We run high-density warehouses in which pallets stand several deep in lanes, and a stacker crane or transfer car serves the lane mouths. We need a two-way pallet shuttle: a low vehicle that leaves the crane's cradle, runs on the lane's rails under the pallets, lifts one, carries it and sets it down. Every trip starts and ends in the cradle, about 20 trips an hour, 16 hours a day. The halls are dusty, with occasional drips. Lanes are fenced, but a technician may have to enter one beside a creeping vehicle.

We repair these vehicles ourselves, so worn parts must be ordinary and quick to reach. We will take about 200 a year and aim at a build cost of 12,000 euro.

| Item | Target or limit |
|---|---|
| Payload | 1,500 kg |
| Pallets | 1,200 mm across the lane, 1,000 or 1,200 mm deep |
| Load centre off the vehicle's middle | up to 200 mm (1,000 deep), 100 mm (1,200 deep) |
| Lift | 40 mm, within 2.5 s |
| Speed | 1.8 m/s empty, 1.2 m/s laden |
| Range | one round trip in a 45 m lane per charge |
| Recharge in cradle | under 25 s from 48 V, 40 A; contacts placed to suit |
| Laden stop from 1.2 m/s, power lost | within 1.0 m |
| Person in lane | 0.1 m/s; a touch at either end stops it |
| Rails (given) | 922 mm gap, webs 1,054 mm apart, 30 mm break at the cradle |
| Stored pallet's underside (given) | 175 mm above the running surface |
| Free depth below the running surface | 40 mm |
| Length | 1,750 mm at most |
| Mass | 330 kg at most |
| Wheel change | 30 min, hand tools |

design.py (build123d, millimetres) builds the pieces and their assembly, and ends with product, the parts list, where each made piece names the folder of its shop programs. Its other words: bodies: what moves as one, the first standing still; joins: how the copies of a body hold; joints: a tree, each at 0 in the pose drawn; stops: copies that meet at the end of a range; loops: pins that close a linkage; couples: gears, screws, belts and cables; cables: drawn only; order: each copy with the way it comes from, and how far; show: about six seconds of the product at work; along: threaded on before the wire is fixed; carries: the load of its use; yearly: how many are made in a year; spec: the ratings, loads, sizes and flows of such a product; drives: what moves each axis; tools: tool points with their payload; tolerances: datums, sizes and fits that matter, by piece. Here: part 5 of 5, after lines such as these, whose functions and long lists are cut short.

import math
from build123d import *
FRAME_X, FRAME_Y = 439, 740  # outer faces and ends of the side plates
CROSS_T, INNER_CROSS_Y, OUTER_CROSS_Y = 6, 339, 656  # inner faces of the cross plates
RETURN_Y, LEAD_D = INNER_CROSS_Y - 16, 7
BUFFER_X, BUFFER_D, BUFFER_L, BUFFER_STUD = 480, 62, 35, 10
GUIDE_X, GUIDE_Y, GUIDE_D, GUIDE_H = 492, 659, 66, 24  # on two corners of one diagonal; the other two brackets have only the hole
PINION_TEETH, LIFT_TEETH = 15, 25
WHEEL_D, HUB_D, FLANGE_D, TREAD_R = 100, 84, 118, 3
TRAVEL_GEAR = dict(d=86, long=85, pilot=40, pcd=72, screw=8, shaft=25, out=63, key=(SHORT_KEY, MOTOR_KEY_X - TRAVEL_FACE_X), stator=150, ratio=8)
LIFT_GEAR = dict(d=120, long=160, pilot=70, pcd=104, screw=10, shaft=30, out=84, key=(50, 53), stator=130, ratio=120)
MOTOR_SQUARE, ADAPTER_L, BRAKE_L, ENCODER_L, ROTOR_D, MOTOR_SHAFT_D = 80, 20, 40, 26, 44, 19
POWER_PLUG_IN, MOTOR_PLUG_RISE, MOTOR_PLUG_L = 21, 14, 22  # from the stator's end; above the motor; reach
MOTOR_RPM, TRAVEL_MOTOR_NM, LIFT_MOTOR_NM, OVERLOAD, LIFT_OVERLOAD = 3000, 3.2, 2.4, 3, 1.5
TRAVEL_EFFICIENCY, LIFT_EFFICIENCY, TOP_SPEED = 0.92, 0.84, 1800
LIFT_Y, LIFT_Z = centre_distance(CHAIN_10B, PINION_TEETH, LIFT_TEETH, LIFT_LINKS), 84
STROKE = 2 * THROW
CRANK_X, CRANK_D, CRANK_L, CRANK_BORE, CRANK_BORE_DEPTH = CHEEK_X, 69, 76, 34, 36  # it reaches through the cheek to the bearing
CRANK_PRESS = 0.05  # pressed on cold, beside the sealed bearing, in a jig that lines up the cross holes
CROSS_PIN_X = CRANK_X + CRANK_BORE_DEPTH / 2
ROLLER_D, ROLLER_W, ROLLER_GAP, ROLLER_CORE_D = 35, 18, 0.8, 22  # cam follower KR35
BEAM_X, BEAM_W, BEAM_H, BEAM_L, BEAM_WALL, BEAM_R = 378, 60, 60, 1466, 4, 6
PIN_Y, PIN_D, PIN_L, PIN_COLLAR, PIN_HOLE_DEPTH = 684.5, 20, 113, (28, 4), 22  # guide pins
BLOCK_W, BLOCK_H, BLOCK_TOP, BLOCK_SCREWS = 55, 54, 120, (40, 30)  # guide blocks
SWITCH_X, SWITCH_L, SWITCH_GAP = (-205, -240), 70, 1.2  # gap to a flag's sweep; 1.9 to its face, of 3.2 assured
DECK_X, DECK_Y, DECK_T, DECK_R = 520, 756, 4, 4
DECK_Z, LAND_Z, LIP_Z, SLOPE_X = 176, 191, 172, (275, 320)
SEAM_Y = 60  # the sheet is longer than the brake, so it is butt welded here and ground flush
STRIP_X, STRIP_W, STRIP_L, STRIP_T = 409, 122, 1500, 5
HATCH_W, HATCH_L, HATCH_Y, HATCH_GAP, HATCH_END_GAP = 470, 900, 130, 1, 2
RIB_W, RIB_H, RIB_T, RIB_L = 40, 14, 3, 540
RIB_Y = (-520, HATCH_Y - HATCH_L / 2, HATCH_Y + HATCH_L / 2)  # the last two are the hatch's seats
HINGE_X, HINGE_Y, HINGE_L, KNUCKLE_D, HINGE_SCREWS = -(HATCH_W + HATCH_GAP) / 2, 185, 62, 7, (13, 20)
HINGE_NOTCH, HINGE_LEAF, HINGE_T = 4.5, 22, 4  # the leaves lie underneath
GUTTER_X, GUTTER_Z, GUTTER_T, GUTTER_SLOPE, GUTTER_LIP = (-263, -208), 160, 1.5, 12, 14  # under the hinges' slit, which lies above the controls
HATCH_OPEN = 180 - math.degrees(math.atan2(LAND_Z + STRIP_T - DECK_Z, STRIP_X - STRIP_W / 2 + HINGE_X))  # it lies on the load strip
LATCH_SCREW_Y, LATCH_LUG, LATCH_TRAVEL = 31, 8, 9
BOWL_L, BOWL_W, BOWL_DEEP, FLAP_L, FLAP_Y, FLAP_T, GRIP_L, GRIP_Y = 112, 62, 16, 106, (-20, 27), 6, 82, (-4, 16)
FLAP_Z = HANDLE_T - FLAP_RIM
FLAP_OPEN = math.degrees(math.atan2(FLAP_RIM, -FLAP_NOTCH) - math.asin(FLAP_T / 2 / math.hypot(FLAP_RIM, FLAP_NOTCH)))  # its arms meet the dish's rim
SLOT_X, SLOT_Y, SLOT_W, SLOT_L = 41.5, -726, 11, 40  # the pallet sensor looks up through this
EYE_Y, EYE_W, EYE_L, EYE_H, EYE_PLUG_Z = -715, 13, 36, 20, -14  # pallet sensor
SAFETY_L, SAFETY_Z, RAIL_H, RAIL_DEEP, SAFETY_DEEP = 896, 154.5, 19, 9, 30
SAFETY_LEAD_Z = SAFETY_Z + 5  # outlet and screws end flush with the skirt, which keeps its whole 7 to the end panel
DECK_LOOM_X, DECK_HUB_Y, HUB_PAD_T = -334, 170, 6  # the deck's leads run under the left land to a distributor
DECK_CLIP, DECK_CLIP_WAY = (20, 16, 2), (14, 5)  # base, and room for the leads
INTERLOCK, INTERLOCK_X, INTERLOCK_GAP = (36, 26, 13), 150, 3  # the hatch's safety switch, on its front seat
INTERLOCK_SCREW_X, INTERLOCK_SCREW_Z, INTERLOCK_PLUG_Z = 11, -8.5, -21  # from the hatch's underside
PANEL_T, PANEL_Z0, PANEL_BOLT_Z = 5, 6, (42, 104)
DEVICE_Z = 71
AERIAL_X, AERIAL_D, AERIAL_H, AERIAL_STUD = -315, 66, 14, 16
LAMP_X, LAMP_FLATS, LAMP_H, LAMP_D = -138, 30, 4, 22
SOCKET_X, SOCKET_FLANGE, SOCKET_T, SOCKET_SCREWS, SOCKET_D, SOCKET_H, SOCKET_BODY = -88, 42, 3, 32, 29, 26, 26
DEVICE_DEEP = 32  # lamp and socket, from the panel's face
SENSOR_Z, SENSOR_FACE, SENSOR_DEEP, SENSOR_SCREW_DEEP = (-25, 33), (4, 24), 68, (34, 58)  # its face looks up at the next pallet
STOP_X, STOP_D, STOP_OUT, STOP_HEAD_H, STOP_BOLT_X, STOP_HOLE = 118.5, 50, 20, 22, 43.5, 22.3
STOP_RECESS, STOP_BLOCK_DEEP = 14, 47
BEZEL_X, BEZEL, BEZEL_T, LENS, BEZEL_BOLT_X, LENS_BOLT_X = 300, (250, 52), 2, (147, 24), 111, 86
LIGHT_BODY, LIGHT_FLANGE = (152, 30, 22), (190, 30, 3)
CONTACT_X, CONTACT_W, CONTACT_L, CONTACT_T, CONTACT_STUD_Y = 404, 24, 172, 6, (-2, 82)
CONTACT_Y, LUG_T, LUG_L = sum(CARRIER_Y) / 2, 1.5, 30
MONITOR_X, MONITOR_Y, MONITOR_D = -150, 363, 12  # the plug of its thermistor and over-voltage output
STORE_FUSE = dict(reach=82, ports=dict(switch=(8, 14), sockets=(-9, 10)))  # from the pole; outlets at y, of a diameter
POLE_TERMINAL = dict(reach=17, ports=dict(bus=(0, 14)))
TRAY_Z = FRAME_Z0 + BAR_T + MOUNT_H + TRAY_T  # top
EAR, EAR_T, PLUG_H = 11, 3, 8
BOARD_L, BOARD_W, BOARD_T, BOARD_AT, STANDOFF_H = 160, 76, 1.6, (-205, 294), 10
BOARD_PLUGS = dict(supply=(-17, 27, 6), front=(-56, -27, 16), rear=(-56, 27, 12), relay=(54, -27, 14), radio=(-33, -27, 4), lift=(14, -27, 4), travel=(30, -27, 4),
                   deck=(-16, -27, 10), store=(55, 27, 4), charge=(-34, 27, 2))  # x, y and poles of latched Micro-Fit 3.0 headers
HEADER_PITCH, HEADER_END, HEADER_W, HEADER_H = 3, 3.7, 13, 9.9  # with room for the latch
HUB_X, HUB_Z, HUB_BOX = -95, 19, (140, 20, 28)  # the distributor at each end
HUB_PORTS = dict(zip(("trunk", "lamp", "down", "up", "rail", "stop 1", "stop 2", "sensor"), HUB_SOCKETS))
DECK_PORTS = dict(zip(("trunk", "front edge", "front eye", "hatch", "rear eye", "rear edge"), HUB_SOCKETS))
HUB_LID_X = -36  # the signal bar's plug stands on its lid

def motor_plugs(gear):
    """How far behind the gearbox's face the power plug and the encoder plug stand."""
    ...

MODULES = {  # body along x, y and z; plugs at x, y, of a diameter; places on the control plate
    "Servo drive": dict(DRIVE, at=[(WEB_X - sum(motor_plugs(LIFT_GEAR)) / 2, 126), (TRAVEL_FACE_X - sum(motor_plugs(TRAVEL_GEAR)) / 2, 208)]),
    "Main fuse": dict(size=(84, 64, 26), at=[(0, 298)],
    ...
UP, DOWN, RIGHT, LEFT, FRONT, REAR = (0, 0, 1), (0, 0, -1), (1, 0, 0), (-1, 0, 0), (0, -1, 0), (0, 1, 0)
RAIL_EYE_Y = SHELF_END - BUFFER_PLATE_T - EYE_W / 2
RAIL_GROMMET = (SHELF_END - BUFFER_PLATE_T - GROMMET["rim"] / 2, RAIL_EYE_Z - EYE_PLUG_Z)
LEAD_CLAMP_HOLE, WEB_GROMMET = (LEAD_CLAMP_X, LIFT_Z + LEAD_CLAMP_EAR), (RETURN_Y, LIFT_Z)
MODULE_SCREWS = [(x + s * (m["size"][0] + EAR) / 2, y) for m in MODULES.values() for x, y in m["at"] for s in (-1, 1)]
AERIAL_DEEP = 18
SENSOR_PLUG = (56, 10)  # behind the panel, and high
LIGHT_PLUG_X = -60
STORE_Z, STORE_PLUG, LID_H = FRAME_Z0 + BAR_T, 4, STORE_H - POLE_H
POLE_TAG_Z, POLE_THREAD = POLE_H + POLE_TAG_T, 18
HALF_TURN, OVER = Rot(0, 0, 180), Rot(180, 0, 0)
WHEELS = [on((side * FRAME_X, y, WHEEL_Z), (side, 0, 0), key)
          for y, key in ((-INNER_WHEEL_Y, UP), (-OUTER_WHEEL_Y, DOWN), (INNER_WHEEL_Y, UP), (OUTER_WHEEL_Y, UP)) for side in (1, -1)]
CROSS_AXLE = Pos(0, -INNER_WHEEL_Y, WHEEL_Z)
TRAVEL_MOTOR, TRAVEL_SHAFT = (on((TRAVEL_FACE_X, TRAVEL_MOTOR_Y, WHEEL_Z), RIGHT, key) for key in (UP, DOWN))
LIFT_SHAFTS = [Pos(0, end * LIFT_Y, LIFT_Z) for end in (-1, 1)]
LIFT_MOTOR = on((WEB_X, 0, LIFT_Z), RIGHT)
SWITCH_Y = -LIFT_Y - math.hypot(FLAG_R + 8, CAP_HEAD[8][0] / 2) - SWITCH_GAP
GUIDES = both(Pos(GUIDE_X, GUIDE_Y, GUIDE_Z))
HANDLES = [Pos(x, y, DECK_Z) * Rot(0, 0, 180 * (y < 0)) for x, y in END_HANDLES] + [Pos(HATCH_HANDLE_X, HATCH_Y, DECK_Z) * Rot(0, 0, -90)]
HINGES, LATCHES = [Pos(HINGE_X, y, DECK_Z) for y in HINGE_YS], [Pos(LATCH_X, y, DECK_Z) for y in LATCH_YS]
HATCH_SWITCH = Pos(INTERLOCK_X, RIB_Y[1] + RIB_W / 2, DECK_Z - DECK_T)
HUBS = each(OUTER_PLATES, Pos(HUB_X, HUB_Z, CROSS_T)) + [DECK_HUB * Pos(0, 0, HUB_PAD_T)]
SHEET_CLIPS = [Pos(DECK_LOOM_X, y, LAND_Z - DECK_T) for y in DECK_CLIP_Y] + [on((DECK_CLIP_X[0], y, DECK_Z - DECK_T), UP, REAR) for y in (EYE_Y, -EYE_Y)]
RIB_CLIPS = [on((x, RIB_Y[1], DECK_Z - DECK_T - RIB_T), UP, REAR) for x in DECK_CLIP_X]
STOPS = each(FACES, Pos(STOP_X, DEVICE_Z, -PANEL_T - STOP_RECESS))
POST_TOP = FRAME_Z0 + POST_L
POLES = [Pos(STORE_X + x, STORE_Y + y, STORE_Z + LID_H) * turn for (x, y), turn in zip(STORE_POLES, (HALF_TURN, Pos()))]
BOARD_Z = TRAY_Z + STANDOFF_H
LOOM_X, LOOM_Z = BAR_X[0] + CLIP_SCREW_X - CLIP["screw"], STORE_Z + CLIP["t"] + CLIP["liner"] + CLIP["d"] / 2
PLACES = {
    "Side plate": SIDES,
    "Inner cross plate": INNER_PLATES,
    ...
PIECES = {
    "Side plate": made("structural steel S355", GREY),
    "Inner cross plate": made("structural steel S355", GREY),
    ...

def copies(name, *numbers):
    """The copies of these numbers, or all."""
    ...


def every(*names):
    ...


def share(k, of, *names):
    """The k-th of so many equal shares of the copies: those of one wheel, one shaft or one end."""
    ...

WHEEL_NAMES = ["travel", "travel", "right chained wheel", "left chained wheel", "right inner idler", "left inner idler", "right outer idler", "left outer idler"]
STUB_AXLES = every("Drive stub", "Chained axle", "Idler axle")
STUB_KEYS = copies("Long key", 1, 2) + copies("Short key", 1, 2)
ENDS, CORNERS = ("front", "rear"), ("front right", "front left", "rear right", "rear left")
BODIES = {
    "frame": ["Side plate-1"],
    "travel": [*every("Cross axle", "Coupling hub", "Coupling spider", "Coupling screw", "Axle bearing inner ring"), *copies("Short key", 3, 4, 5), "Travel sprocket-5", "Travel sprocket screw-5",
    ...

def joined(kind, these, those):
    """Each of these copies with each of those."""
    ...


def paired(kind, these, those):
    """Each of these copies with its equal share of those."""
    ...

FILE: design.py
JOINS = [
    *joined("weld", every("Side plate", "Floor bar"), every("Inner cross plate", "Outer cross plate")),
    *joined("weld", every("Drive web"), every("Inner cross plate")),  # on the chains' side the fillet ends 12 short of both notches
    *paired("weld", every("Inner cross plate")[::-1], every("Cheek")),
    *paired("weld", every("Outer cross plate")[::-1], every("Cheek")),
    *paired("weld", every("Side plate"), every("Corner shelf")),
    *paired("weld", every("Side plate"), every("Buffer plate")),
    *paired("weld", every("Corner shelf"), every("Buffer plate")),
    *joined("weld", ["Front deck sheet-1"], ["Rear deck sheet-1", "Deck skirt-1", "Deck rib-1", "Deck rib-2", "Hatch gutter-1"]),  # all but the butt seam and the gutter's ends are stitches, 30 in 150
    *joined("weld", ["Rear deck sheet-1"], ["Deck skirt-2", "Deck rib-3", "Hatch seat-1", "Hatch gutter-1", "Distributor pad-1"]),
    *joined("weld", every("Hatch gutter"), copies("Deck rib", 2, 3)),
    *paired("overmould", every("Wheel tread"), every("Wheel hub")),
    *paired("press", every("Wheel housing"), every("Wheel bearing outer ring")),
    *paired("press", STUB_AXLES, every("Wheel bearing inner ring")),
    *paired("press", every("Wheel housing"), every("Load bearing outer ring")),
    *paired("press", STUB_AXLES, every("Load bearing inner ring")),
    *paired("press", every("Fork"), every("Fork dowel")),
    *paired("press", every("Contact carrier"), every("Contact post")),
    *paired("press", every("Lift shaft"), every("Crank")),
    *paired("press", every("Crank"), every("Cross pin")),
    *paired("press", copies("Cheek", 4, 3, 1, 2), every("Bearing pin")),
    *paired("press", every("Guide block"), every("Guide bush")),
    *paired("press", every("Guide wheel"), every("Guide bearing outer ring")),
    *paired("press", every("Guide sleeve"), every("Guide bearing inner ring")),
    *paired("press", every("Store fuse", "Pole terminal"), every("Pole cap")),
    *paired("crimp", every("Lift beam"), every("Rivet nut")),
    *paired("clamp", every("Inner cross plate", "Outer cross plate") + copies("Inner cross plate", 2, 2), every("Edge trim")),
    *paired("glue", every("Ledge"), every("Reflector")),
    *paired("glue", every("Hatch gutter"), every("Hatch seal")),
    *paired("glue", every("Hatch"), every("Hatch actuator")),  # bonded, so that it can't be taken off to cheat the switch
    *paired("glue", [f"{'Front' if clip.position.Y < SEAM_Y else 'Rear'} deck sheet-1" for clip in SHEET_CLIPS] + ["Deck rib-2"] * len(RIB_CLIPS), every("Deck clip")),
]


# ================================================================ joints and drives
def pointing(place, way=UP):
    """Where a direction of a placed piece points."""
    return [round(v, 6) + 0 for v in (place * Pos(way)).position - place.position]


def hinge(name, place, axis=RIGHT, base="frame", **more):
    return {"name": name, "type": "hinge", "on": base, "moves": name, "at": list(place.position), "axis": list(axis), **more}


def slide(name, place, axis, base, travel, **more):
    return {**hinge(name, place, axis, base, **more), "type": "slide", "range": travel}


STOP_TRAVEL = 5
JOINTS = [
    hinge("travel", CROSS_AXLE),
    *[hinge(WHEEL_NAMES[k], WHEELS[k]) for k in range(2, 8)],
    hinge("travel pinion", TRAVEL_SHAFT),
    hinge("travel rotor", TRAVEL_MOTOR),
    hinge("front lift shaft", LIFT_SHAFTS[0], range=[0, 180]),
    hinge("rear lift shaft", LIFT_SHAFTS[1]),
    hinge("lift pinions", LIFT_MOTOR),
    hinge("lift rotor", LIFT_MOTOR),
    *[hinge(f"{corner} roller", PLACES["Follower roller"][k], base=f"{ENDS[k // 2]} lift shaft") for k, corner in enumerate(CORNERS)],
    slide("deck", Pos(BEAM_X, -PIN_Y, BLOCK_TOP), UP, "frame", [0, STROKE]),
    *[slide(f"{end} latch", place, LEFT, "hatch", [0, LATCH_TRAVEL], holds_by=share(k, 2, "Latch body", "Latch slider")) for k, (end, place) in enumerate(zip(ENDS, LATCHES))],
    hinge("hatch", Pos(HINGE_X, HATCH_Y, DECK_Z), FRONT, "deck", range=[0, HATCH_OPEN], holds_by="hand", after={f"{end} latch": LATCH_TRAVEL for end in ENDS}),
    *[hinge(f"handle {k + 1}", place * Pos(0, FLAP_Y[0], FLAP_Z), pointing(place, RIGHT), "deck" if k < 4 else "hatch", range=[0, FLAP_OPEN], holds_by="hand")
      for k, place in enumerate(HANDLES)],  # a spring inside folds each one flat
    *[hinge(f"guide wheel {k + 1}", place, UP) for k, place in enumerate(GUIDES)],
    *[slide(f"{end} stop button", place, pointing(place, DOWN), "frame", [0, STOP_TRAVEL], holds_by=share(k, 2, "Stop button body", "Stop button head")) for k, (end, place) in enumerate(zip(ENDS, STOPS))],
]
JOINT_STOPS = [
    {"joint": "hatch", "at": 0, "between": ["Hatch-1", "Deck rib-2"]},
    {"joint": "hatch", "at": HATCH_OPEN, "between": ["Hatch-1", "Load strip-2"]},
    *[{"joint": f"handle {k + 1}", "at": at, "between": share(k, 5, "Handle flap", "Handle dish")} for k in range(5) for at in (0, FLAP_OPEN)],
    *[{"joint": f"{end} latch", "at": at, "between": share(k, 2, "Latch slider", "Latch body")} for k, end in enumerate(ENDS) for at in (0, LATCH_TRAVEL)],
    *[{"joint": f"{end} stop button", "at": STOP_TRAVEL, "between": share(k, 2, "Stop button head", "Stop button body")} for k, end in enumerate(ENDS)],
]
COUPLES = [
    {"follows": "travel pinion", "drive": "travel", "between": ["Travel sprocket-6", "Travel sprocket-5"], "belt": "Motor chain-1"},
    {"follows": "travel rotor", "drive": "travel pinion", "ratio": TRAVEL_GEAR["ratio"], "between": ["Travel rotor-1", "Travel output shaft-1"], "unit": True},
    *[{"follows": WHEEL_NAMES[k + 1], "drive": "travel", "between": copies("Travel sprocket", k + 2, k), "belt": f"Wheel chain-{k}"} for k in (1, 2)],
    {"follows": "lift pinions", "drive": "front lift shaft", "between": ["Lift pinion-1", "Lift sprocket-1"], "belt": "Lift chain-1", "ratio": LIFT_TEETH / PINION_TEETH},
    {"follows": "rear lift shaft", "drive": "lift pinions", "between": ["Lift sprocket-2", "Lift pinion-2"], "belt": "Lift chain-2", "ratio": PINION_TEETH / LIFT_TEETH},
    {"follows": "lift rotor", "drive": "lift pinions", "ratio": LIFT_GEAR["ratio"], "between": ["Lift rotor-1", "Lift output shaft-1"], "unit": True},
]
LIFT_RATIO = LIFT_GEAR["ratio"] * LIFT_TEETH / PINION_TEETH
TRAVEL_NM, LIFT_NM = TRAVEL_MOTOR_NM * TRAVEL_GEAR["ratio"] * TRAVEL_EFFICIENCY, LIFT_MOTOR_NM * LIFT_RATIO * LIFT_EFFICIENCY
PAYLOAD_KG, DECK_KG = 1500, 80

# Travel: 18 N m rolls the full load, and 44 N m speeds it up at 0.3 m/s2. Lift: 333 N m at half stroke.
# It runs at 1.8 m/s empty and 1.2 m/s loaded, and at 0.5 m/s for the last 3 m before a pallet or a lane end, from which it stops in 0.42 m.
# The brake alone stops the full load in 0.74 m from 1.2 m/s and in 0.13 m from 0.5 m/s; a rail sensor leads the first wheel by 0.23 m.
# The lanes are fenced. With a person in one it creeps at 0.1 m/s, and stops within the safety edge's 21 mm.
# The lift's rating is that of both shafts together, and is given at the front one
DRIVES = [
    {"joint": "travel", "by": ["Travel stator-1", "Travel rotor-1"], "rated": int(TRAVEL_NM), "peak": int(OVERLOAD * TRAVEL_NM), "speed": round(math.degrees(2 * TOP_SPEED / WHEEL_D)), "brake": True},
    {"joint": "front lift shaft", "by": ["Lift stator-1", "Lift rotor-1"], "rated": int(LIFT_NM), "peak": int(LIFT_OVERLOAD * LIFT_NM), "speed": 6 * MOTOR_RPM / LIFT_RATIO, "brake": True},
]


# ================================================================ order of assembly
def put(these, way=None, travel=40):
    return {"put": list(these), **({"from": list(way), "travel": travel} if way else {})}


def opposite(way):
    return (-way[0], -way[1], way[2])


def put_both(name, way, travel=40):
    """The first half of the copies from that way, the other half from the other end or side."""
    return [put(share(0, 2, name), way, travel), put(share(1, 2, name), opposite(way), travel)]


def group(name, *steps):
    return {"group": name, "steps": list(steps)}


def cartridge_steps(k):
    """A wheel's housing, bearings, axle and sprocket are built on the bench and go through the side plate as one."""
    out = pointing(WHEELS[k])
    inward, key = opposite(out), pointing(WHEELS[k], RIGHT)
    steps = [
        put(share(k, 8, "Wheel housing")), put(share(2 * k + 1, 16, "Bore circlip"), out),
        put(share(k, 8, "Load bearing outer ring", "Load bearing inner ring"), out),  # pressed by its outer ring
        put(share(2 * k, 16, "Bore circlip"), inward), put(share(k, 8, "Bearing spacer"), inward, 90),
        put([STUB_AXLES[k]], out, 180),  # with the spacer standing on a tube
        put(share(k, 8, "Wheel bearing outer ring", "Wheel bearing inner ring"), inward, 90),  # pressed by both rings at once
        put(share(k, 8, "Shaft circlip"), inward, 80),
    ]
    if k < 4:
        steps += [put([STUB_KEYS[k]], key, 20), put([f"Travel sprocket-{k + 1}"], inward, 70), put([f"Travel sprocket screw-{k + 1}"], key, 20)]
    if k < 2:
        steps += [put([f"Coupling hub-{k + 1}"], inward), put([f"Coupling screw-{k + 1}"], key, 20), put([f"Coupling spider-{k + 1}"], inward, 20)]
    name = f"wheel cartridge {k + 1}"
    return [group(name, *steps), put([f"@{name}"], out, 150), put(share(k, 8, "Housing screw"), out),
            group(f"wheel {k + 1}", put(share(k, 8, "Wheel hub")), {"put": share(k, 8, "Wheel tread"), "in_place": "poured"}),  # cast and cured on the primed hub
            put([f"@wheel {k + 1}"], out), put(share(k, 8, "Wheel screw"), out, 50)]


def unit_bolt_steps(k, inward):
    """A lift unit is pinned, and its bolts are drawn to 80 N m from outside the cheek, before wheels, beams and deck go on."""
    out = opposite(inward)
    return [put(share(k, 4, "Bearing pin"), out), put(share(k, 4, "Bearing bolt"), out, 55), put(share(k, 5, "Bearing washer"), inward, 24), put(share(k, 4, "Bearing nut"), inward, 18)]


def lift_shaft_steps(k):
    name, unit = f"{ENDS[k]} lift shaft", ("Lift bearing housing", "Lift bearing outer ring", "Lift bearing inner ring")
    steps = [put(share(k, 2, "Lift shaft")), put(share(k, 2, "Lift key"), UP, 20), put(share(k, 2, "Lift sprocket"), RIGHT, 180), put(copies("Lift sprocket screw", k + 3), UP)]
    for n, way in ((2 * k, RIGHT), (2 * k + 1, LEFT)):
        steps += [put(share(n, 4, *unit), way, 110), put(share(n, 4, "Crank"), way), put(share(n, 4, "Cross pin"), UP, 70), put(share(n, 4, "Follower stud", "Follower roller"), way)]
    if k == 0:
        steps += [put(["Switch flag-1"], FRONT), put(["Switch flag-2"], REAR)]
    return [group(name, *steps), put([f"@{name}"], UP, 140), *unit_bolt_steps(2 * k, LEFT), *unit_bolt_steps(2 * k + 1, RIGHT)]


def gearmotor(name):
    return every(*[f"{name} {part}" for part in ("gearbox", "output shaft", "stator", "rotor", "brake", "encoder")])


def through_web(these, gear):
    return {"put": these, "path": [[-gear["out"] - 5, 0, 0], [0, 0, 150]]}


def tensioner_steps(k):
    name, inward = f"{ENDS[k]} tensioner", (DOWN, UP)[k]
    steps = [put(share(k, 2, "Tensioner arm")), put(share(k, 2, "Tensioner pad"), inward), put(share(k, 2, "Pad screw"), inward)]
    return [group(name, *steps), put([f"@{name}"], UP, 140), put(share(k, 2, "Tensioner bolt"), LEFT, 20)]


def beam_steps(k):
    """The forks are dowelled and screwed on at the bench. The beam is lowered outside its followers, and pushed onto them and over its pins."""
    name, side = f"beam {k + 1}", (1, -1)[k]
    forks = [group(f"fork {n + 1}", put(share(n, 4, "Fork")), put(share(n, 4, "Fork dowel"), UP, 20)) for n in (2 * k, 2 * k + 1)]
    steps = [put(share(k, 2, "Lift beam")), put(share(k, 2, "Rivet nut"), UP), *[put([f"@{fork['group']}"], DOWN) for fork in forks], put(share(k, 2, "Fork screw"), UP, 80)]
    return [*forks, group(name, *steps), {"put": [f"@{name}"], "path": [[side * (ROLLER_W - 0.5), 0, 0], [0, 0, 120]]}]


def guide_steps(k):
    name, side = f"guide wheel {k + 1}", (RIGHT, LEFT)[k]
    bearings = [put(share(n, 4, "Guide bearing outer ring", "Guide bearing inner ring"), DOWN, 30) for n in (2 * k + 1, 2 * k)]
    steps = [put(share(k, 2, "Guide wheel")), *bearings, put(share(k, 2, "Guide sleeve"), UP, 30)]
    return [group(name, *steps), put(share(k, 2, "Wheel guard"), UP), put(share(k, 2, "Guard bolt"), side, 90), put(share(k, 2, "Guide washer"), side), put([f"@{name}"], side, 70),
            put(share(k, 2, "Guide screw"), UP, 60), put(share(k, 2, "Guide nut"), DOWN)]


def panel_steps(k):
    name, out = f"{ENDS[k]} panel", (FRONT, REAR)[k]
    inward, right = opposite(out), (RIGHT, LEFT)[k]
    ways = [("Ledge", out), ("Ledge screw", out), ("Ledge bolt", inward), ("Reflector", out), ("Aerial", out), ("Aerial nut", inward), ("Status lamp", out), ("Lamp nut", inward), ("Discharge socket", out),
            ("Socket screw", out), ("Sensor plate", out), ("Sensor bracket", inward), ("Stop bracket", inward), ("Device washer", out), ("Device bolt", out), ("Stop bolt", out),
            ("Device nut", inward)]
    steps = [put(share(k, 2, "End panel")), *[put(share(k, 2, piece), way) for piece, way in ways],
             put(share(k, 2, "Distance sensor"), inward, 80), put(share(2 * k, 4, "Sensor screw"), right, 12), put(share(2 * k + 1, 4, "Sensor screw"), opposite(right), 12),
             put(share(k, 2, "Stop button body", "Stop button head"), out), put(share(k, 2, "Stop button nut"), inward), put(share(k, 2, "Stop button contacts"), inward),
             put(share(k, 2, "Bezel"), out), put(share(k, 2, "Signal bar"), inward), put(share(k, 2, "Bezel screw", "Bezel bolt"), out), put(share(k, 2, "Bezel nut"), inward)]
    return [group(name, *steps), put([f"@{name}"], out, 90), put(share(k, 2, "Panel washer"), out), put(share(k, 2, "Panel bolt"), out)]


FRAME_STEPS = [  # welded in a jig, on mandrels through the wheel housings' holes: it is too long to be line-bored
    put(["Floor bar-1"]), put(every("Inner cross plate"), UP), put(["Floor bar-2"], DOWN), put(every("Drive web"), UP, 160), *put_both("Outer cross plate", FRONT),
    put(every("Cheek"), UP, 140), *put_both("Side plate", RIGHT), *put_both("Corner shelf", RIGHT), *put_both("Buffer plate", RIGHT),
]
CROSS_AXLE_STEPS = [
    group("cross axle", put(every("Cross axle")), put(every("Axle bearing housing", "Axle bearing outer ring", "Axle bearing inner ring"), RIGHT, 180), put(["Short key-4"], UP, 20),
          put(["Travel sprocket-5"], RIGHT, 110), put(["Travel sprocket screw-5"], UP, 20), put(copies("Short key", 3, 5), UP, 20),
          put(["Coupling hub-3"], RIGHT), put(["Coupling hub-4"], LEFT), put(copies("Coupling screw", 3, 4), UP, 20)),
    put(["@cross axle"], UP, 120), put(share(4, 5, "Bearing washer"), LEFT), put(every("Axle bearing bolt"), LEFT),  # tightened once the couplings have centred the axle
]
CONTROL_STEPS = [
    group("controls", put(every("Control plate")), put(every(*MODULES), UP), put(every("Module screw")[:len(MODULE_SCREWS)], UP), put(every("Standoff"), UP)),
    put(every("Rubber mount"), UP), put(["@controls"], UP, 140), put(every("Mount screw"), UP),
    put(every("Control board"), UP), put(every("Board screw"), UP), put(every("Board cover"), UP), put(every("Module screw")[len(MODULE_SCREWS):], UP),
    put(copies("Edge trim", 5, 6), UP), put(every("Supercapacitor store"), UP, 140), put(every("Store washer"), UP), put(every("Store screw"), UP),
    put(every("Store fuse", "Pole terminal"), UP), put(every("Pole screw"), UP), put(every("Pole cap"), UP),
    put(every("Contact carrier"), UP, 140), *put_both("Carrier screw", RIGHT), put(every("Contact bar"), DOWN), put(every("Contact post"), UP, 50), put(every("Contact screw"), DOWN, 70),
    put(every("Cable lug", "Contact washer"), UP), put(every("Contact nut"), UP),
    *[put(share(k, 3, piece), way) for k, way in enumerate((FRONT, REAR)) for piece in ("Distributor", "Distributor screw")],
    *[{"put": [trim], "path": [[0, 0, 10], [0, 20 * end, 0]]} for trim, end in zip(every("Edge trim"), (1, -1, 1, -1))],
]
DECK_STEPS = [
    group("deck", put(["Front deck sheet-1"]), put(["Rear deck sheet-1"], REAR), *put_both("Deck skirt", FRONT), put(every("Deck rib", "Hatch seat", "Distributor pad"), DOWN), put(every("Hatch gutter"), DOWN),
          put(share(2, 3, "Distributor"), DOWN), put(share(2, 3, "Distributor screw"), DOWN), put(every("Deck clip"), DOWN), put(every("Hatch switch"), REAR), put(every("Hatch switch screw"), REAR),
          put(every("Load strip"), UP), put(every("Strip screw"), UP), {"put": every("Fixed hinge leaf", "Moving hinge leaf"), "path": [[HINGE_LEAF + 3, 0, 0], [0, 0, 40]]},
          put(every("Pallet sensor bracket"), DOWN), put(every("Deck screw"), UP), put(every("Hatch seal"), UP), put(every("Hatch"), UP),
          put(every("Latch body", "Latch slider"), DOWN), put(every("Hatch actuator"), DOWN), put(every("Hatch screw", "Latch screw"), UP),
          put(every("Pallet sensor"), DOWN), *put_both("Pallet sensor screw", RIGHT, 15), put(every("Handle dish", "Handle flap"), UP), put(every("Handle screw"), UP),
          put(every("Service cover"), UP), put(every("Cover screw"), UP),
          put(share(0, 2, "Safety edge rail", "Safety edge profile"), FRONT), put(share(1, 2, "Safety edge rail", "Safety edge profile"), REAR), *put_both("Safety edge screw", REAR, 15)),
    put(["@deck"], UP, 90), put(every("Beam screw"), UP),
]
ORDER = [
    *FRAME_STEPS,
    put(every("Clip band", "Clip liner"), UP), put(every("Clip screw"), UP), put(copies("Grommet", 1, 3), RIGHT, 20), put(["Grommet-2"], LEFT, 20),
    put(every("Lead clamp"), FRONT), put(every("Lead clamp screw"), FRONT),
    put(every("Wheel chain shoe"), FRONT), *put_both("Lift chain guide", FRONT),
    *[put(share(k, 4, piece), way) for k, way in enumerate((FRONT, FRONT, FRONT, REAR)) for piece in ("Shoe washer", "Shoe screw")], *tensioner_steps(0), *tensioner_steps(1),
    put(every("Lift switch"), FRONT, 70), put(copies("Switch nut", 1, 2), FRONT), put(copies("Switch nut", 3, 4), REAR, 60),
    *lift_shaft_steps(0), *lift_shaft_steps(1), *CROSS_AXLE_STEPS,
    group("travel motor", put(gearmotor("Travel")), put(every("Motor plate"), RIGHT, 70), put(every("Travel gearbox screw"), RIGHT)),
    through_web(["@travel motor"], TRAVEL_GEAR), *[{"put": every("Motor plate bolt")[k::2], "path": [[-65, 0, 0], [0, 0, rise]]} for k, rise in enumerate((-60, 60))],
    put(["Short key-6"], DOWN, 10), put(["Travel sprocket-6"], RIGHT), put(["Travel sprocket screw-6"], DOWN, 20),
    through_web(gearmotor("Lift"), LIFT_GEAR), put(every("Lift gearbox screw"), RIGHT),
    put(["Long key-3"], UP, 20), put(["Lift pinion-2"], RIGHT, 70), put(["Lift pinion-1"], RIGHT), put(copies("Lift sprocket screw", 1, 2), UP, 20),
    *[step for k in range(8) for step in cartridge_steps(k)],
    {"put": every("Motor chain", "Wheel chain", "Lift chain"), "in_place": "wound"},  # laid round their sprockets, and each closed with a connecting link
    *CONTROL_STEPS,
    *[group(f"guide block {k + 1}", put(share(k, 4, "Guide block")), put(share(2 * k, 8, "Guide bush"), UP), put(share(2 * k + 1, 8, "Guide bush"), DOWN)) for k in range(4)],
    *[put([f"@guide block {k + 1}"], (FRONT, REAR)[k // 2]) for k in range(4)], *put_both("Block screw", FRONT, 60),
    put(every("Guide pin"), UP, 120), *beam_steps(0), *beam_steps(1), put(every("Pin screw"), UP, 80),
    *[step for k in range(2) for step in guide_steps(k)], put(every("Finger screen"), UP), put(every("Screen screw"), UP),
    put(every("Rail sensor"), DOWN), *put_both("Rail sensor screw", REAR), *put_both("Buffer", FRONT),
    put(every("Floor"), DOWN), put(every("Floor bolt"), DOWN),
    *panel_steps(0), *panel_steps(1), *DECK_STEPS,
]


# ================================================================ cables
# Rails:    48 V, 60 A (85 A for seconds): the supercapacitor store, through the 100 A fuse on its plus pole, the main switch's first pole, the main fuse and the contactor
#           to the bus block (16 mm2), and through its 40 A and 30 A fuses to the travel and the lift drive (6 mm2). The pole's fuses break 20 kA; a short draws 4.8 kA.
#           One charge serves one round trip in a 45 m lane. The store works down to 30 V; both motors reach full speed from 36 V.
#           48 V, 40 A: the cradle's charger, through the left contact bar, the charge diode, the main switch's second pole and a 60 A fuse into the store,
#           and back by the right bar (16 mm2). Set down the wrong way round, the shuttle takes no charge: the diode blocks 96 V, of 150.
#           The main switch stands in the hatch's opening. Locked off, it parts the fuse box and every load from both the store and the charger.
#           48 V, 20 A: both discharge sockets, from the 20 A fuse on the plus pole by the socket block (2 x 2.5 mm2).
#           They lie before the main switch, so they read and drain the store while it is locked off.
#           A shuttle that has run flat in a lane is refilled through either socket, from a portable 48 V charger limited to 15 A.
#           24 V, 4 A: the converter, through the 7.5 A fuse; it feeds the board, and the board all that follows (3 A).
#           3.3 V, 0.1 A: made on the board for its microcontroller, its CAN link and its RS-232 link to the Wi-Fi client.
# Store:    the board reads its voltage by a core of the converter's lead, and its thermistor and over-voltage output by the monitor lead.
#           It stops a charge by the diode's cut-off.
# Travel:   motor (32 A rated, 96 A peak) and brake (24 V, 1 A) on the travel drive, by its motor cable; encoder by its encoder cable.
# Lift:     motor (24 A rated, 36 A peak) and brake (24 V, 0.5 A) on the lift drive, by its motor cable; encoder by its encoder cable.
#           Each drive has its CAN link and the 24 V of its logic from the board's travel or lift plug, but its brake's 24 V only from the safety relay.
# Each end: distance sensor (4 to 20 mA) and rail sensor on inputs of the board, status lamp and signal bar on its low-side outputs,
#           all by the distributor and its trunk; at the front also the two lift switches. The aerial goes to the Wi-Fi client.
#           The rail sensors zero the encoder's count at the cradle and at the marks 3 m and 0.3 m before a lane end, and stop the shuttle where the rail ends.
#           Trunk, aerial lead and discharge lead run as a loom along the left floor bar, under the shafts, in P-clips.
# Deck:     both safety edges, both pallet sensors and the hatch switch go to the deck's distributor. Its trunk has a bight for the stroke,
#           and is plugged into the deck socket through the hatch once the deck is on.
# Stop:     both stop buttons (two channels, each by a lead and a port of its own), both safety edges and the hatch switch run by the trunks and
#           the board's relay plug to the safety relay. It drops the contactor, the safe torque off inputs of both drives and the brakes' 24 V,
#           so the brakes close by their springs. Only the key in a status lamp resets it.
RED, BLACK, ORANGE, GREEN, SIGNAL = "#c02820 rubber", "black rubber", "#e07818 rubber", "#2c8040 rubber", "#787878 rubber"
BEND = 3.5  # radius, in diameters


def run(d, *corners):
    """Points and directions along straight legs with rounded corners."""
    points = [Vector(corner) for corner in corners]
    ways = [(b - a).normalized() for a, b in zip(points, points[1:])]
    path = [(points[0], ways[0])]
    for corner, a, b in zip(points[1:], ways, ways[1:]):
        back = BEND * d * math.tan(math.radians(a.get_angle(b)) / 2)
        path += [(corner - a * back, a), (corner + b * back, b)]
    return path + [(points[-1], ways[-1])]


def through(body, path, turn=Pos()):
    return [[body, [round(v, 1) for v in (turn * Pos(point)).position], [round(v, 3) for v in pointing(turn, way)]] for point, way in path]


def cable(d, finish, *corners, turn=Pos()):
    return {"d": d, "finish": finish, "through": through("frame", run(d, *corners), turn)}


def port(name, plug, k=0):
    if name == "Control board":
        return (BOARD_AT[0] + BOARD_PLUGS[plug][0], BOARD_AT[1] + BOARD_PLUGS[plug][1], BOARD_Z + BOARD_T + HEADER_H)
    module = MODULES[name]
    return (module["at"][k][0] + module["ports"][plug][0], module["at"][k][1] + module["ports"][plug][1], TRAY_Z + module["size"][2] + PLUG_H)


def hub_port(plug):
    return (HUB_X + HUB_PORTS[plug], -OUTER_CROSS_Y - CROSS_T - HUB_BOX[2] / 2, HUB_Z + HUB_BOX[1] / 2 + PLUG_H)


def deck_port(plug):
    return tuple((HUBS[2] * Pos(DECK_PORTS[plug], HUB_BOX[1] / 2 + PLUG_H, HUB_BOX[2] / 2)).position)


def pole_port(k, plug):
    size = (STORE_FUSE, POLE_TERMINAL)[k]
    return tuple((POLES[k] * Pos(size["reach"] + PLUG_H, size["ports"][plug][0], POLE_TAG_Z)).position)


def level(point, z):
    return (point[0], point[1], z)


def down_to(plug, z):
    return level(plug, z), plug


def hop(d, finish, start, end, z, *between):
    """From one plug up to a level, and down to another."""
    return cable(d, finish, start, level(start, z), *[(x, y, z) for x, y in between], *down_to(end, z))


def store_lead(d, finish, start, x, end):
    """From a pole along the lid to x, over the cross plate, and down to a plug. Its bends give the control plate room to move."""
    across = [] if x == end[0] else [(x, end[1], start[2])]
    return cable(d, finish, start, (x, *start[1:]), *across, *down_to(end, start[2]))


def motor_cables(k, gear, x, y, z):
    high = z + MOTOR_SQUARE / 2 + MOTOR_PLUG_RISE
    return [cable(d, finish, (x - behind, y + MOTOR_PLUG_L, high), *down_to(port("Servo drive", plug, k), high))
            for d, finish, plug, behind in zip((12, 7), (ORANGE, GREEN), ("motor", "encoder"), motor_plugs(gear))]


UNDER_DECK, UNDER_LAND = (z - DECK_T - DECK_CLIP[2] - DECK_CLIP_WAY[1] / 2 for z in (DECK_Z, LAND_Z))
DECK_LANES = dict(edge=-4.5, eye=0, hatch=4.5)  # side by side in the clips


def deck_lead(d, plug, y, approach, *start):
    """From a deck device to its lane under the left land at y, along that, and round into the distributor from x = approach."""
    x, (_, port_y, port_z) = DECK_LOOM_X + DECK_LANES[plug.split()[-1]], deck_port(plug)
    end = math.copysign(1, y - DECK_HUB_Y)
    corners = [(x, y, UNDER_LAND), (x, DECK_HUB_Y + end * 150, UNDER_LAND), (approach, DECK_HUB_Y + end * 90, port_z + 6.5), (approach, port_y, port_z + 6.5), (DECK_LOOM_X + 22, port_y, port_z)]
    return {"d": d, "finish": SIGNAL, "through": through("deck", run(d, *start, *corners, deck_port(plug)))}


def deck_cables():
    leads = []
    for name, end in zip(ENDS, (-1, 1)):
        x, y, z, skirt = -end * SLOT_X, -end * (EYE_Y + EYE_L / 2 + PLUG_H), DECK_Z - DECK_T + EYE_PLUG_Z, DECK_Y - DECK_T
        leads += [deck_lead(3, f"{name} edge", end * 690, -299, (DECK_LOOM_X, end * skirt, SAFETY_LEAD_Z), (DECK_LOOM_X, end * (skirt - 15), UNDER_LAND)),
                  deck_lead(4, f"{name} eye", -end * EYE_Y, -294, (x, y, z), (x, y - end * 15, z), (x - 28, y - end * 15, z), (x - 52, -end * EYE_Y, UNDER_DECK),
                            (-SLOPE_X[0], -end * EYE_Y, UNDER_DECK))]
    x, y, z = (HATCH_SWITCH * Pos(-INTERLOCK[0] / 2 - PLUG_H, INTERLOCK[2] / 2, INTERLOCK_PLUG_Z)).position
    leads += [deck_lead(4, "hatch", RIB_Y[1], -289, (x, y, z), (x - 15, y, z), (x - 45, RIB_Y[1], z), (x - 75, RIB_Y[1], UNDER_DECK - RIB_T), (-SLOPE_X[0], RIB_Y[1], UNDER_DECK - RIB_T))]
    (x, y, z), socket = deck_port("trunk"), port("Deck socket", "deck")
    bight = run(6, (-190, 92, 146), (-135, 92, 146), (-135, socket[1], 146), *down_to(socket, 146))
    return leads + [{"d": 6, "finish": SIGNAL, "through": through("deck", run(6, (x, y, z), (x + 10, y, z), (x + 34, y, 147), (GUTTER_X[0], y, 147))) + through("frame", bight)}]


def end_cables(turn):
    face, stop_y, light = -FRAME_Y - PANEL_T, STOP_RECESS + STOP_BLOCK_DEEP - FRAME_Y, BEZEL_X + LIGHT_PLUG_X
    sensor, lid = (0, SENSOR_PLUG[0] - FRAME_Y, DEVICE_Z + SENSOR_Z[1] + SENSOR_PLUG[1]), -OUTER_CROSS_Y - CROSS_T - HUB_BOX[2] - PLUG_H
    rail = (-RAIL_EYE_Y, RAIL_GROMMET[1])
    return [
        cable(4, SIGNAL, (LAMP_X, face + DEVICE_DEEP, DEVICE_Z), *down_to(hub_port("lamp"), DEVICE_Z), turn=turn),
        cable(4, SIGNAL, sensor, level(sensor, 130), *down_to(hub_port("sensor"), 130), turn=turn),
        *[cable(4, SIGNAL, (x, stop_y, DEVICE_Z + 14), (x, stop_y + 21, DEVICE_Z + 14), (x, stop_y, z), *down_to(hub_port(plug), z), turn=turn)
          for plug, x, z in (("stop 1", STOP_X + 5, 146), ("stop 2", STOP_X - 5, 139))],
        cable(4, SIGNAL, (light, LIGHT_BODY[2] + PLUG_H - FRAME_Y, DEVICE_Z), (light, -690, DEVICE_Z), (light, -690, HUB_Z), (160, lid - 16, HUB_Z), (HUB_LID_X, lid - 16, HUB_Z), (HUB_LID_X, lid, HUB_Z), turn=turn),
        cable(4, SIGNAL, (EYE_L / 2 + PLUG_H - BUFFER_X, *rail), (-350, *rail), (-290, rail[0], 118), (-130, rail[0], 118), *down_to(hub_port("rail"), 118), turn=turn),
    ]


BOARD, BUS, FUSE, RELAY, SERVO, RADIO, DIODE = "Control board", "Bus block", "Main fuse", "Safety relay", "Servo drive", "Wi-Fi client", "Charge diode"
SWITCH, SOCKETS = "Main switch", "Socket block"
LUG_Z, LUG_X, AERIAL_Y, SOCKET_Y = POST_TOP + 4.6, CONTACT_X - LUG_L, FRAME_Y + PANEL_T - AERIAL_DEEP, FRAME_Y + PANEL_T - DEVICE_DEEP
TRUNK_X, SILL_Z, AERIAL_WAY_X = hub_port("trunk")[0], 54, -167
IN_LOOM = dict(trunk=(-4.1, -2.2), socket=(4.1, -2.2), aerial=(0, 4.2))  # from a clip's middle


def loom(lead, *stations):
    """A lead's place in the loom at each y, or at (y, rise)."""
    x, z = IN_LOOM[lead]
    return [(LOOM_X + x, y, LOOM_Z + z + rise) for y, rise in [s if isinstance(s, tuple) else (s, 0) for s in stations]]


FRONT_LOOM = (-20, -277, (-325, 20), (-359, 20), -411)  # it rises over the inner cross plate's sill
CABLES = [
    store_lead(LEAD_D, RED, pole_port(0, "switch"), -15, port(SWITCH, "feed")),
    store_lead(5, RED, pole_port(0, "sockets"), port(SOCKETS, "feed")[0], port(SOCKETS, "feed")),
    store_lead(LEAD_D, BLACK, pole_port(1, "bus"), 156, port(BUS, "minus")),
    hop(5, SIGNAL, (MONITOR_X, MONITOR_Y, STORE_Z + LID_H + STORE_PLUG), port(BOARD, "store"), 155),
    hop(LEAD_D, RED, port(SWITCH, "load"), port(FUSE, "store"), 106),
    hop(LEAD_D, RED, port(FUSE, "load"), port("Contactor", "feed"), 128),
    hop(LEAD_D, RED, port("Contactor", "load"), port(BUS, "plus"), 128),
    hop(10, BLACK, port(BUS, "travel"), port(SERVO, "supply", 1), 120),
    hop(10, BLACK, port(BUS, "lift"), port(SERVO, "supply"), 119),
    cable(LEAD_D, RED, (-LUG_X, -CONTACT_STUD_Y[0], LUG_Z), (-335, -CONTACT_STUD_Y[0], LUG_Z), (-290, 55, 94), *down_to(port(DIODE, "contact"), 94)),
    cable(LEAD_D, RED, port(DIODE, "fuse"), level(port(DIODE, "fuse"), 120), (-60, 256, 120), (20, 256, 106), *down_to(port(SWITCH, "diode"), 106)),
    hop(LEAD_D, RED, port(SWITCH, "charge"), port(FUSE, "charge"), 106),
    cable(LEAD_D, BLACK, (LUG_X, CONTACT_STUD_Y[1], LUG_Z), (330, CONTACT_STUD_Y[1], LUG_Z), (330, *WEB_GROMMET), (150, *WEB_GROMMET), (166, 240, 104), (166, port(BUS, "charge")[1], 104),
          *down_to(port(BUS, "charge"), 104)),
    hop(4, SIGNAL, port(BOARD, "charge"), port(DIODE, "inhibit"), 100),
    hop(5, RED, port(FUSE, "control"), port("Converter", "feed"), 140),
    hop(5, BLACK, port(FUSE, "minus"), port(BUS, "sockets"), 94),
    hop(5, BLACK, port(FUSE, "sockets"), port(SOCKETS, "minus"), 94),
    hop(5, SIGNAL, port("Converter", "out"), port(BOARD, "supply"), 145),
    hop(7, SIGNAL, port(BOARD, "relay"), port(RELAY, "board"), 100, (-100, 255), (-30, 195)),
    hop(4, SIGNAL, port(RELAY, "coil"), port("Contactor", "coil"), 118),
    hop(5, SIGNAL, port(RELAY, "lift"), port(SERVO, "off"), 112),
    hop(5, SIGNAL, port(RELAY, "travel"), port(SERVO, "off", 1), 103),
    hop(5, SIGNAL, port(BOARD, "lift"), port(SERVO, "control"), 106),
    hop(5, SIGNAL, port(BOARD, "travel"), port(SERVO, "control", 1), 103),
    hop(6, SIGNAL, port(BOARD, "radio"), port(RADIO, "board"), 93),
    hop(6, SIGNAL, port(BOARD, "deck"), port("Deck socket", "board"), 96),
    *motor_cables(0, LIFT_GEAR, *LIFT_MOTOR.position), *motor_cables(1, TRAVEL_GEAR, *TRAVEL_MOTOR.position),
    cable(8, SIGNAL, port(BOARD, "front"), level(port(BOARD, "front"), 88), (-340, 267, 88), (-340, 150, 27), (-340, 50, 27), *loom("trunk", *FRONT_LOOM, -495), (TRUNK_X, -565, 40),
          *down_to(hub_port("trunk"), 82)),
    cable(8, SIGNAL, port(BOARD, "rear"), level(port(BOARD, "rear"), 88), *loom("trunk", (385, 61), 470, 612), (70, 612, 27), (-TRUNK_X, 612, 66), *down_to(opposite(hub_port("trunk")), 72)),
    cable(5, BLACK, port(RADIO, "front"), level(port(RADIO, "front"), 92), (-322, 140, 88), (-326, 80, 42), (-322, 40, 36), *loom("aerial", *FRONT_LOOM, -466, (-520, 12)), (AERIAL_WAY_X, -585, 44),
          (AERIAL_WAY_X, -625, SILL_Z), (AERIAL_WAY_X, -705, 62), (-240, -705, 62), (AERIAL_X, -705, DEVICE_Z), (AERIAL_X, -AERIAL_Y, DEVICE_Z)),
    cable(5, BLACK, port(RADIO, "rear"), level(port(RADIO, "rear"), 100), (-252, 345, 98), (-252, 420, 98), *loom("aerial", 505, 626), (-120, 626, 33), (0, 626, 90),
          (-AERIAL_WAY_X, 626, 90), (-AERIAL_WAY_X, 705, 76), (-AERIAL_X, 705, DEVICE_Z), (-AERIAL_X, AERIAL_Y, DEVICE_Z)),
    cable(8, ORANGE, port(SOCKETS, "front"), level(port(SOCKETS, "front"), 104), (-125, 288, 104), (-215, 288, 72), (-326, 288, 72), (-326, 200, 27), (-326, 56, 27),
          *loom("socket", -10, *FRONT_LOOM[1:], -478), (SOCKET_X, -565, 40), (SOCKET_X, -620, SILL_Z), (SOCKET_X, -670, DEVICE_Z), (SOCKET_X, -SOCKET_Y, DEVICE_Z)),
    cable(8, ORANGE, port(SOCKETS, "rear"), level(port(SOCKETS, "rear"), 104), (-125, 303, 104), (-205, 303, 72), (-280, 303, 72), (-280, 355, 72), *loom("socket", 440, 598), (-120, 598, 27),
          (0, 598, SILL_Z), (-SOCKET_X, 598, SILL_Z), (-SOCKET_X, 670, DEVICE_Z), (-SOCKET_X, SOCKET_Y, DEVICE_Z)),
    *[cable(4, SIGNAL, (x, SWITCH_Y - SWITCH_L, LIFT_Z), (x, y, LIFT_Z), (-160, y, z), *down_to(hub_port(plug), z)) for x, plug, y, z in zip(SWITCH_X, ("down", "up"), (-696, -704), (96, 106))],
    *end_cables(Pos()), *end_cables(HALF_TURN), *deck_cables(),
]

product = {
    "name": "Two-way pallet shuttle",
    "yearly": 200,
    "pieces": {name: piece if "bought" in piece else {"folder": name.lower().replace(" ", "_"), **piece} for name, piece in PIECES.items()},
    "bodies": BODIES,
    "joins": JOINS,
    "tolerances": {  # the cranks' press fit
        "Crank": {"features": [{"at": [0, CRANK_BORE / 2, CRANK_BORE_DEPTH / 2], "size": "JS7"}]},
        "Lift shaft": {"features": [{"at": [side * CROSS_PIN_X, (CRANK_BORE + CRANK_PRESS) / 2, 0], "size": "js6"} for side in (1, -1)]},
    },
    "joints": JOINTS,
    "stops": JOINT_STOPS,
    "loops": [{"type": "slot", "between": ["deck", "front right roller"], "at": list(PLACES["Follower roller"][0].position), "axis": list(RIGHT), "along": list(REAR)}],
    "couples": COUPLES,
    "drives": DRIVES,
    "tools": [{"on": "Load strip-1", "at": [0, 0, LAND_Z + STRIP_T], "payload_kg": PAYLOAD_KG}],
    "carries": [{"on": every("Load strip"), "newtons": round(9.81 * PAYLOAD_KG)}],
    "cables": CABLES,
    "order": ORDER,
    "show": [
        {"move": {name: -720 for name in WHEEL_NAMES[:1] + WHEEL_NAMES[4:]}, "seconds": 1.2},
        {"move": {"front lift shaft": 180}, "seconds": 2},
        {"move": {name: 0 for name in WHEEL_NAMES[:1] + WHEEL_NAMES[4:]}, "seconds": 1.2},
        {"move": {"front lift shaft": 0}, "seconds": 2},
    ],
    "spec": {
        "size": [2 * GUIDE_X + GUIDE_D, 2 * (DECK_Y + SAFETY_DEEP), LAND_Z + STRIP_T],
        "grams": 285000,
        "volts": 48,
        "watts": 1000,
        "work": [{"drive": "front lift shaft", "by": "motor", "out": "deck", "travel": STROKE, "newtons": round(9.81 * (PAYLOAD_KG + DECK_KG)), "rated": 1000 * int(LIFT_NM)}],
    },
}
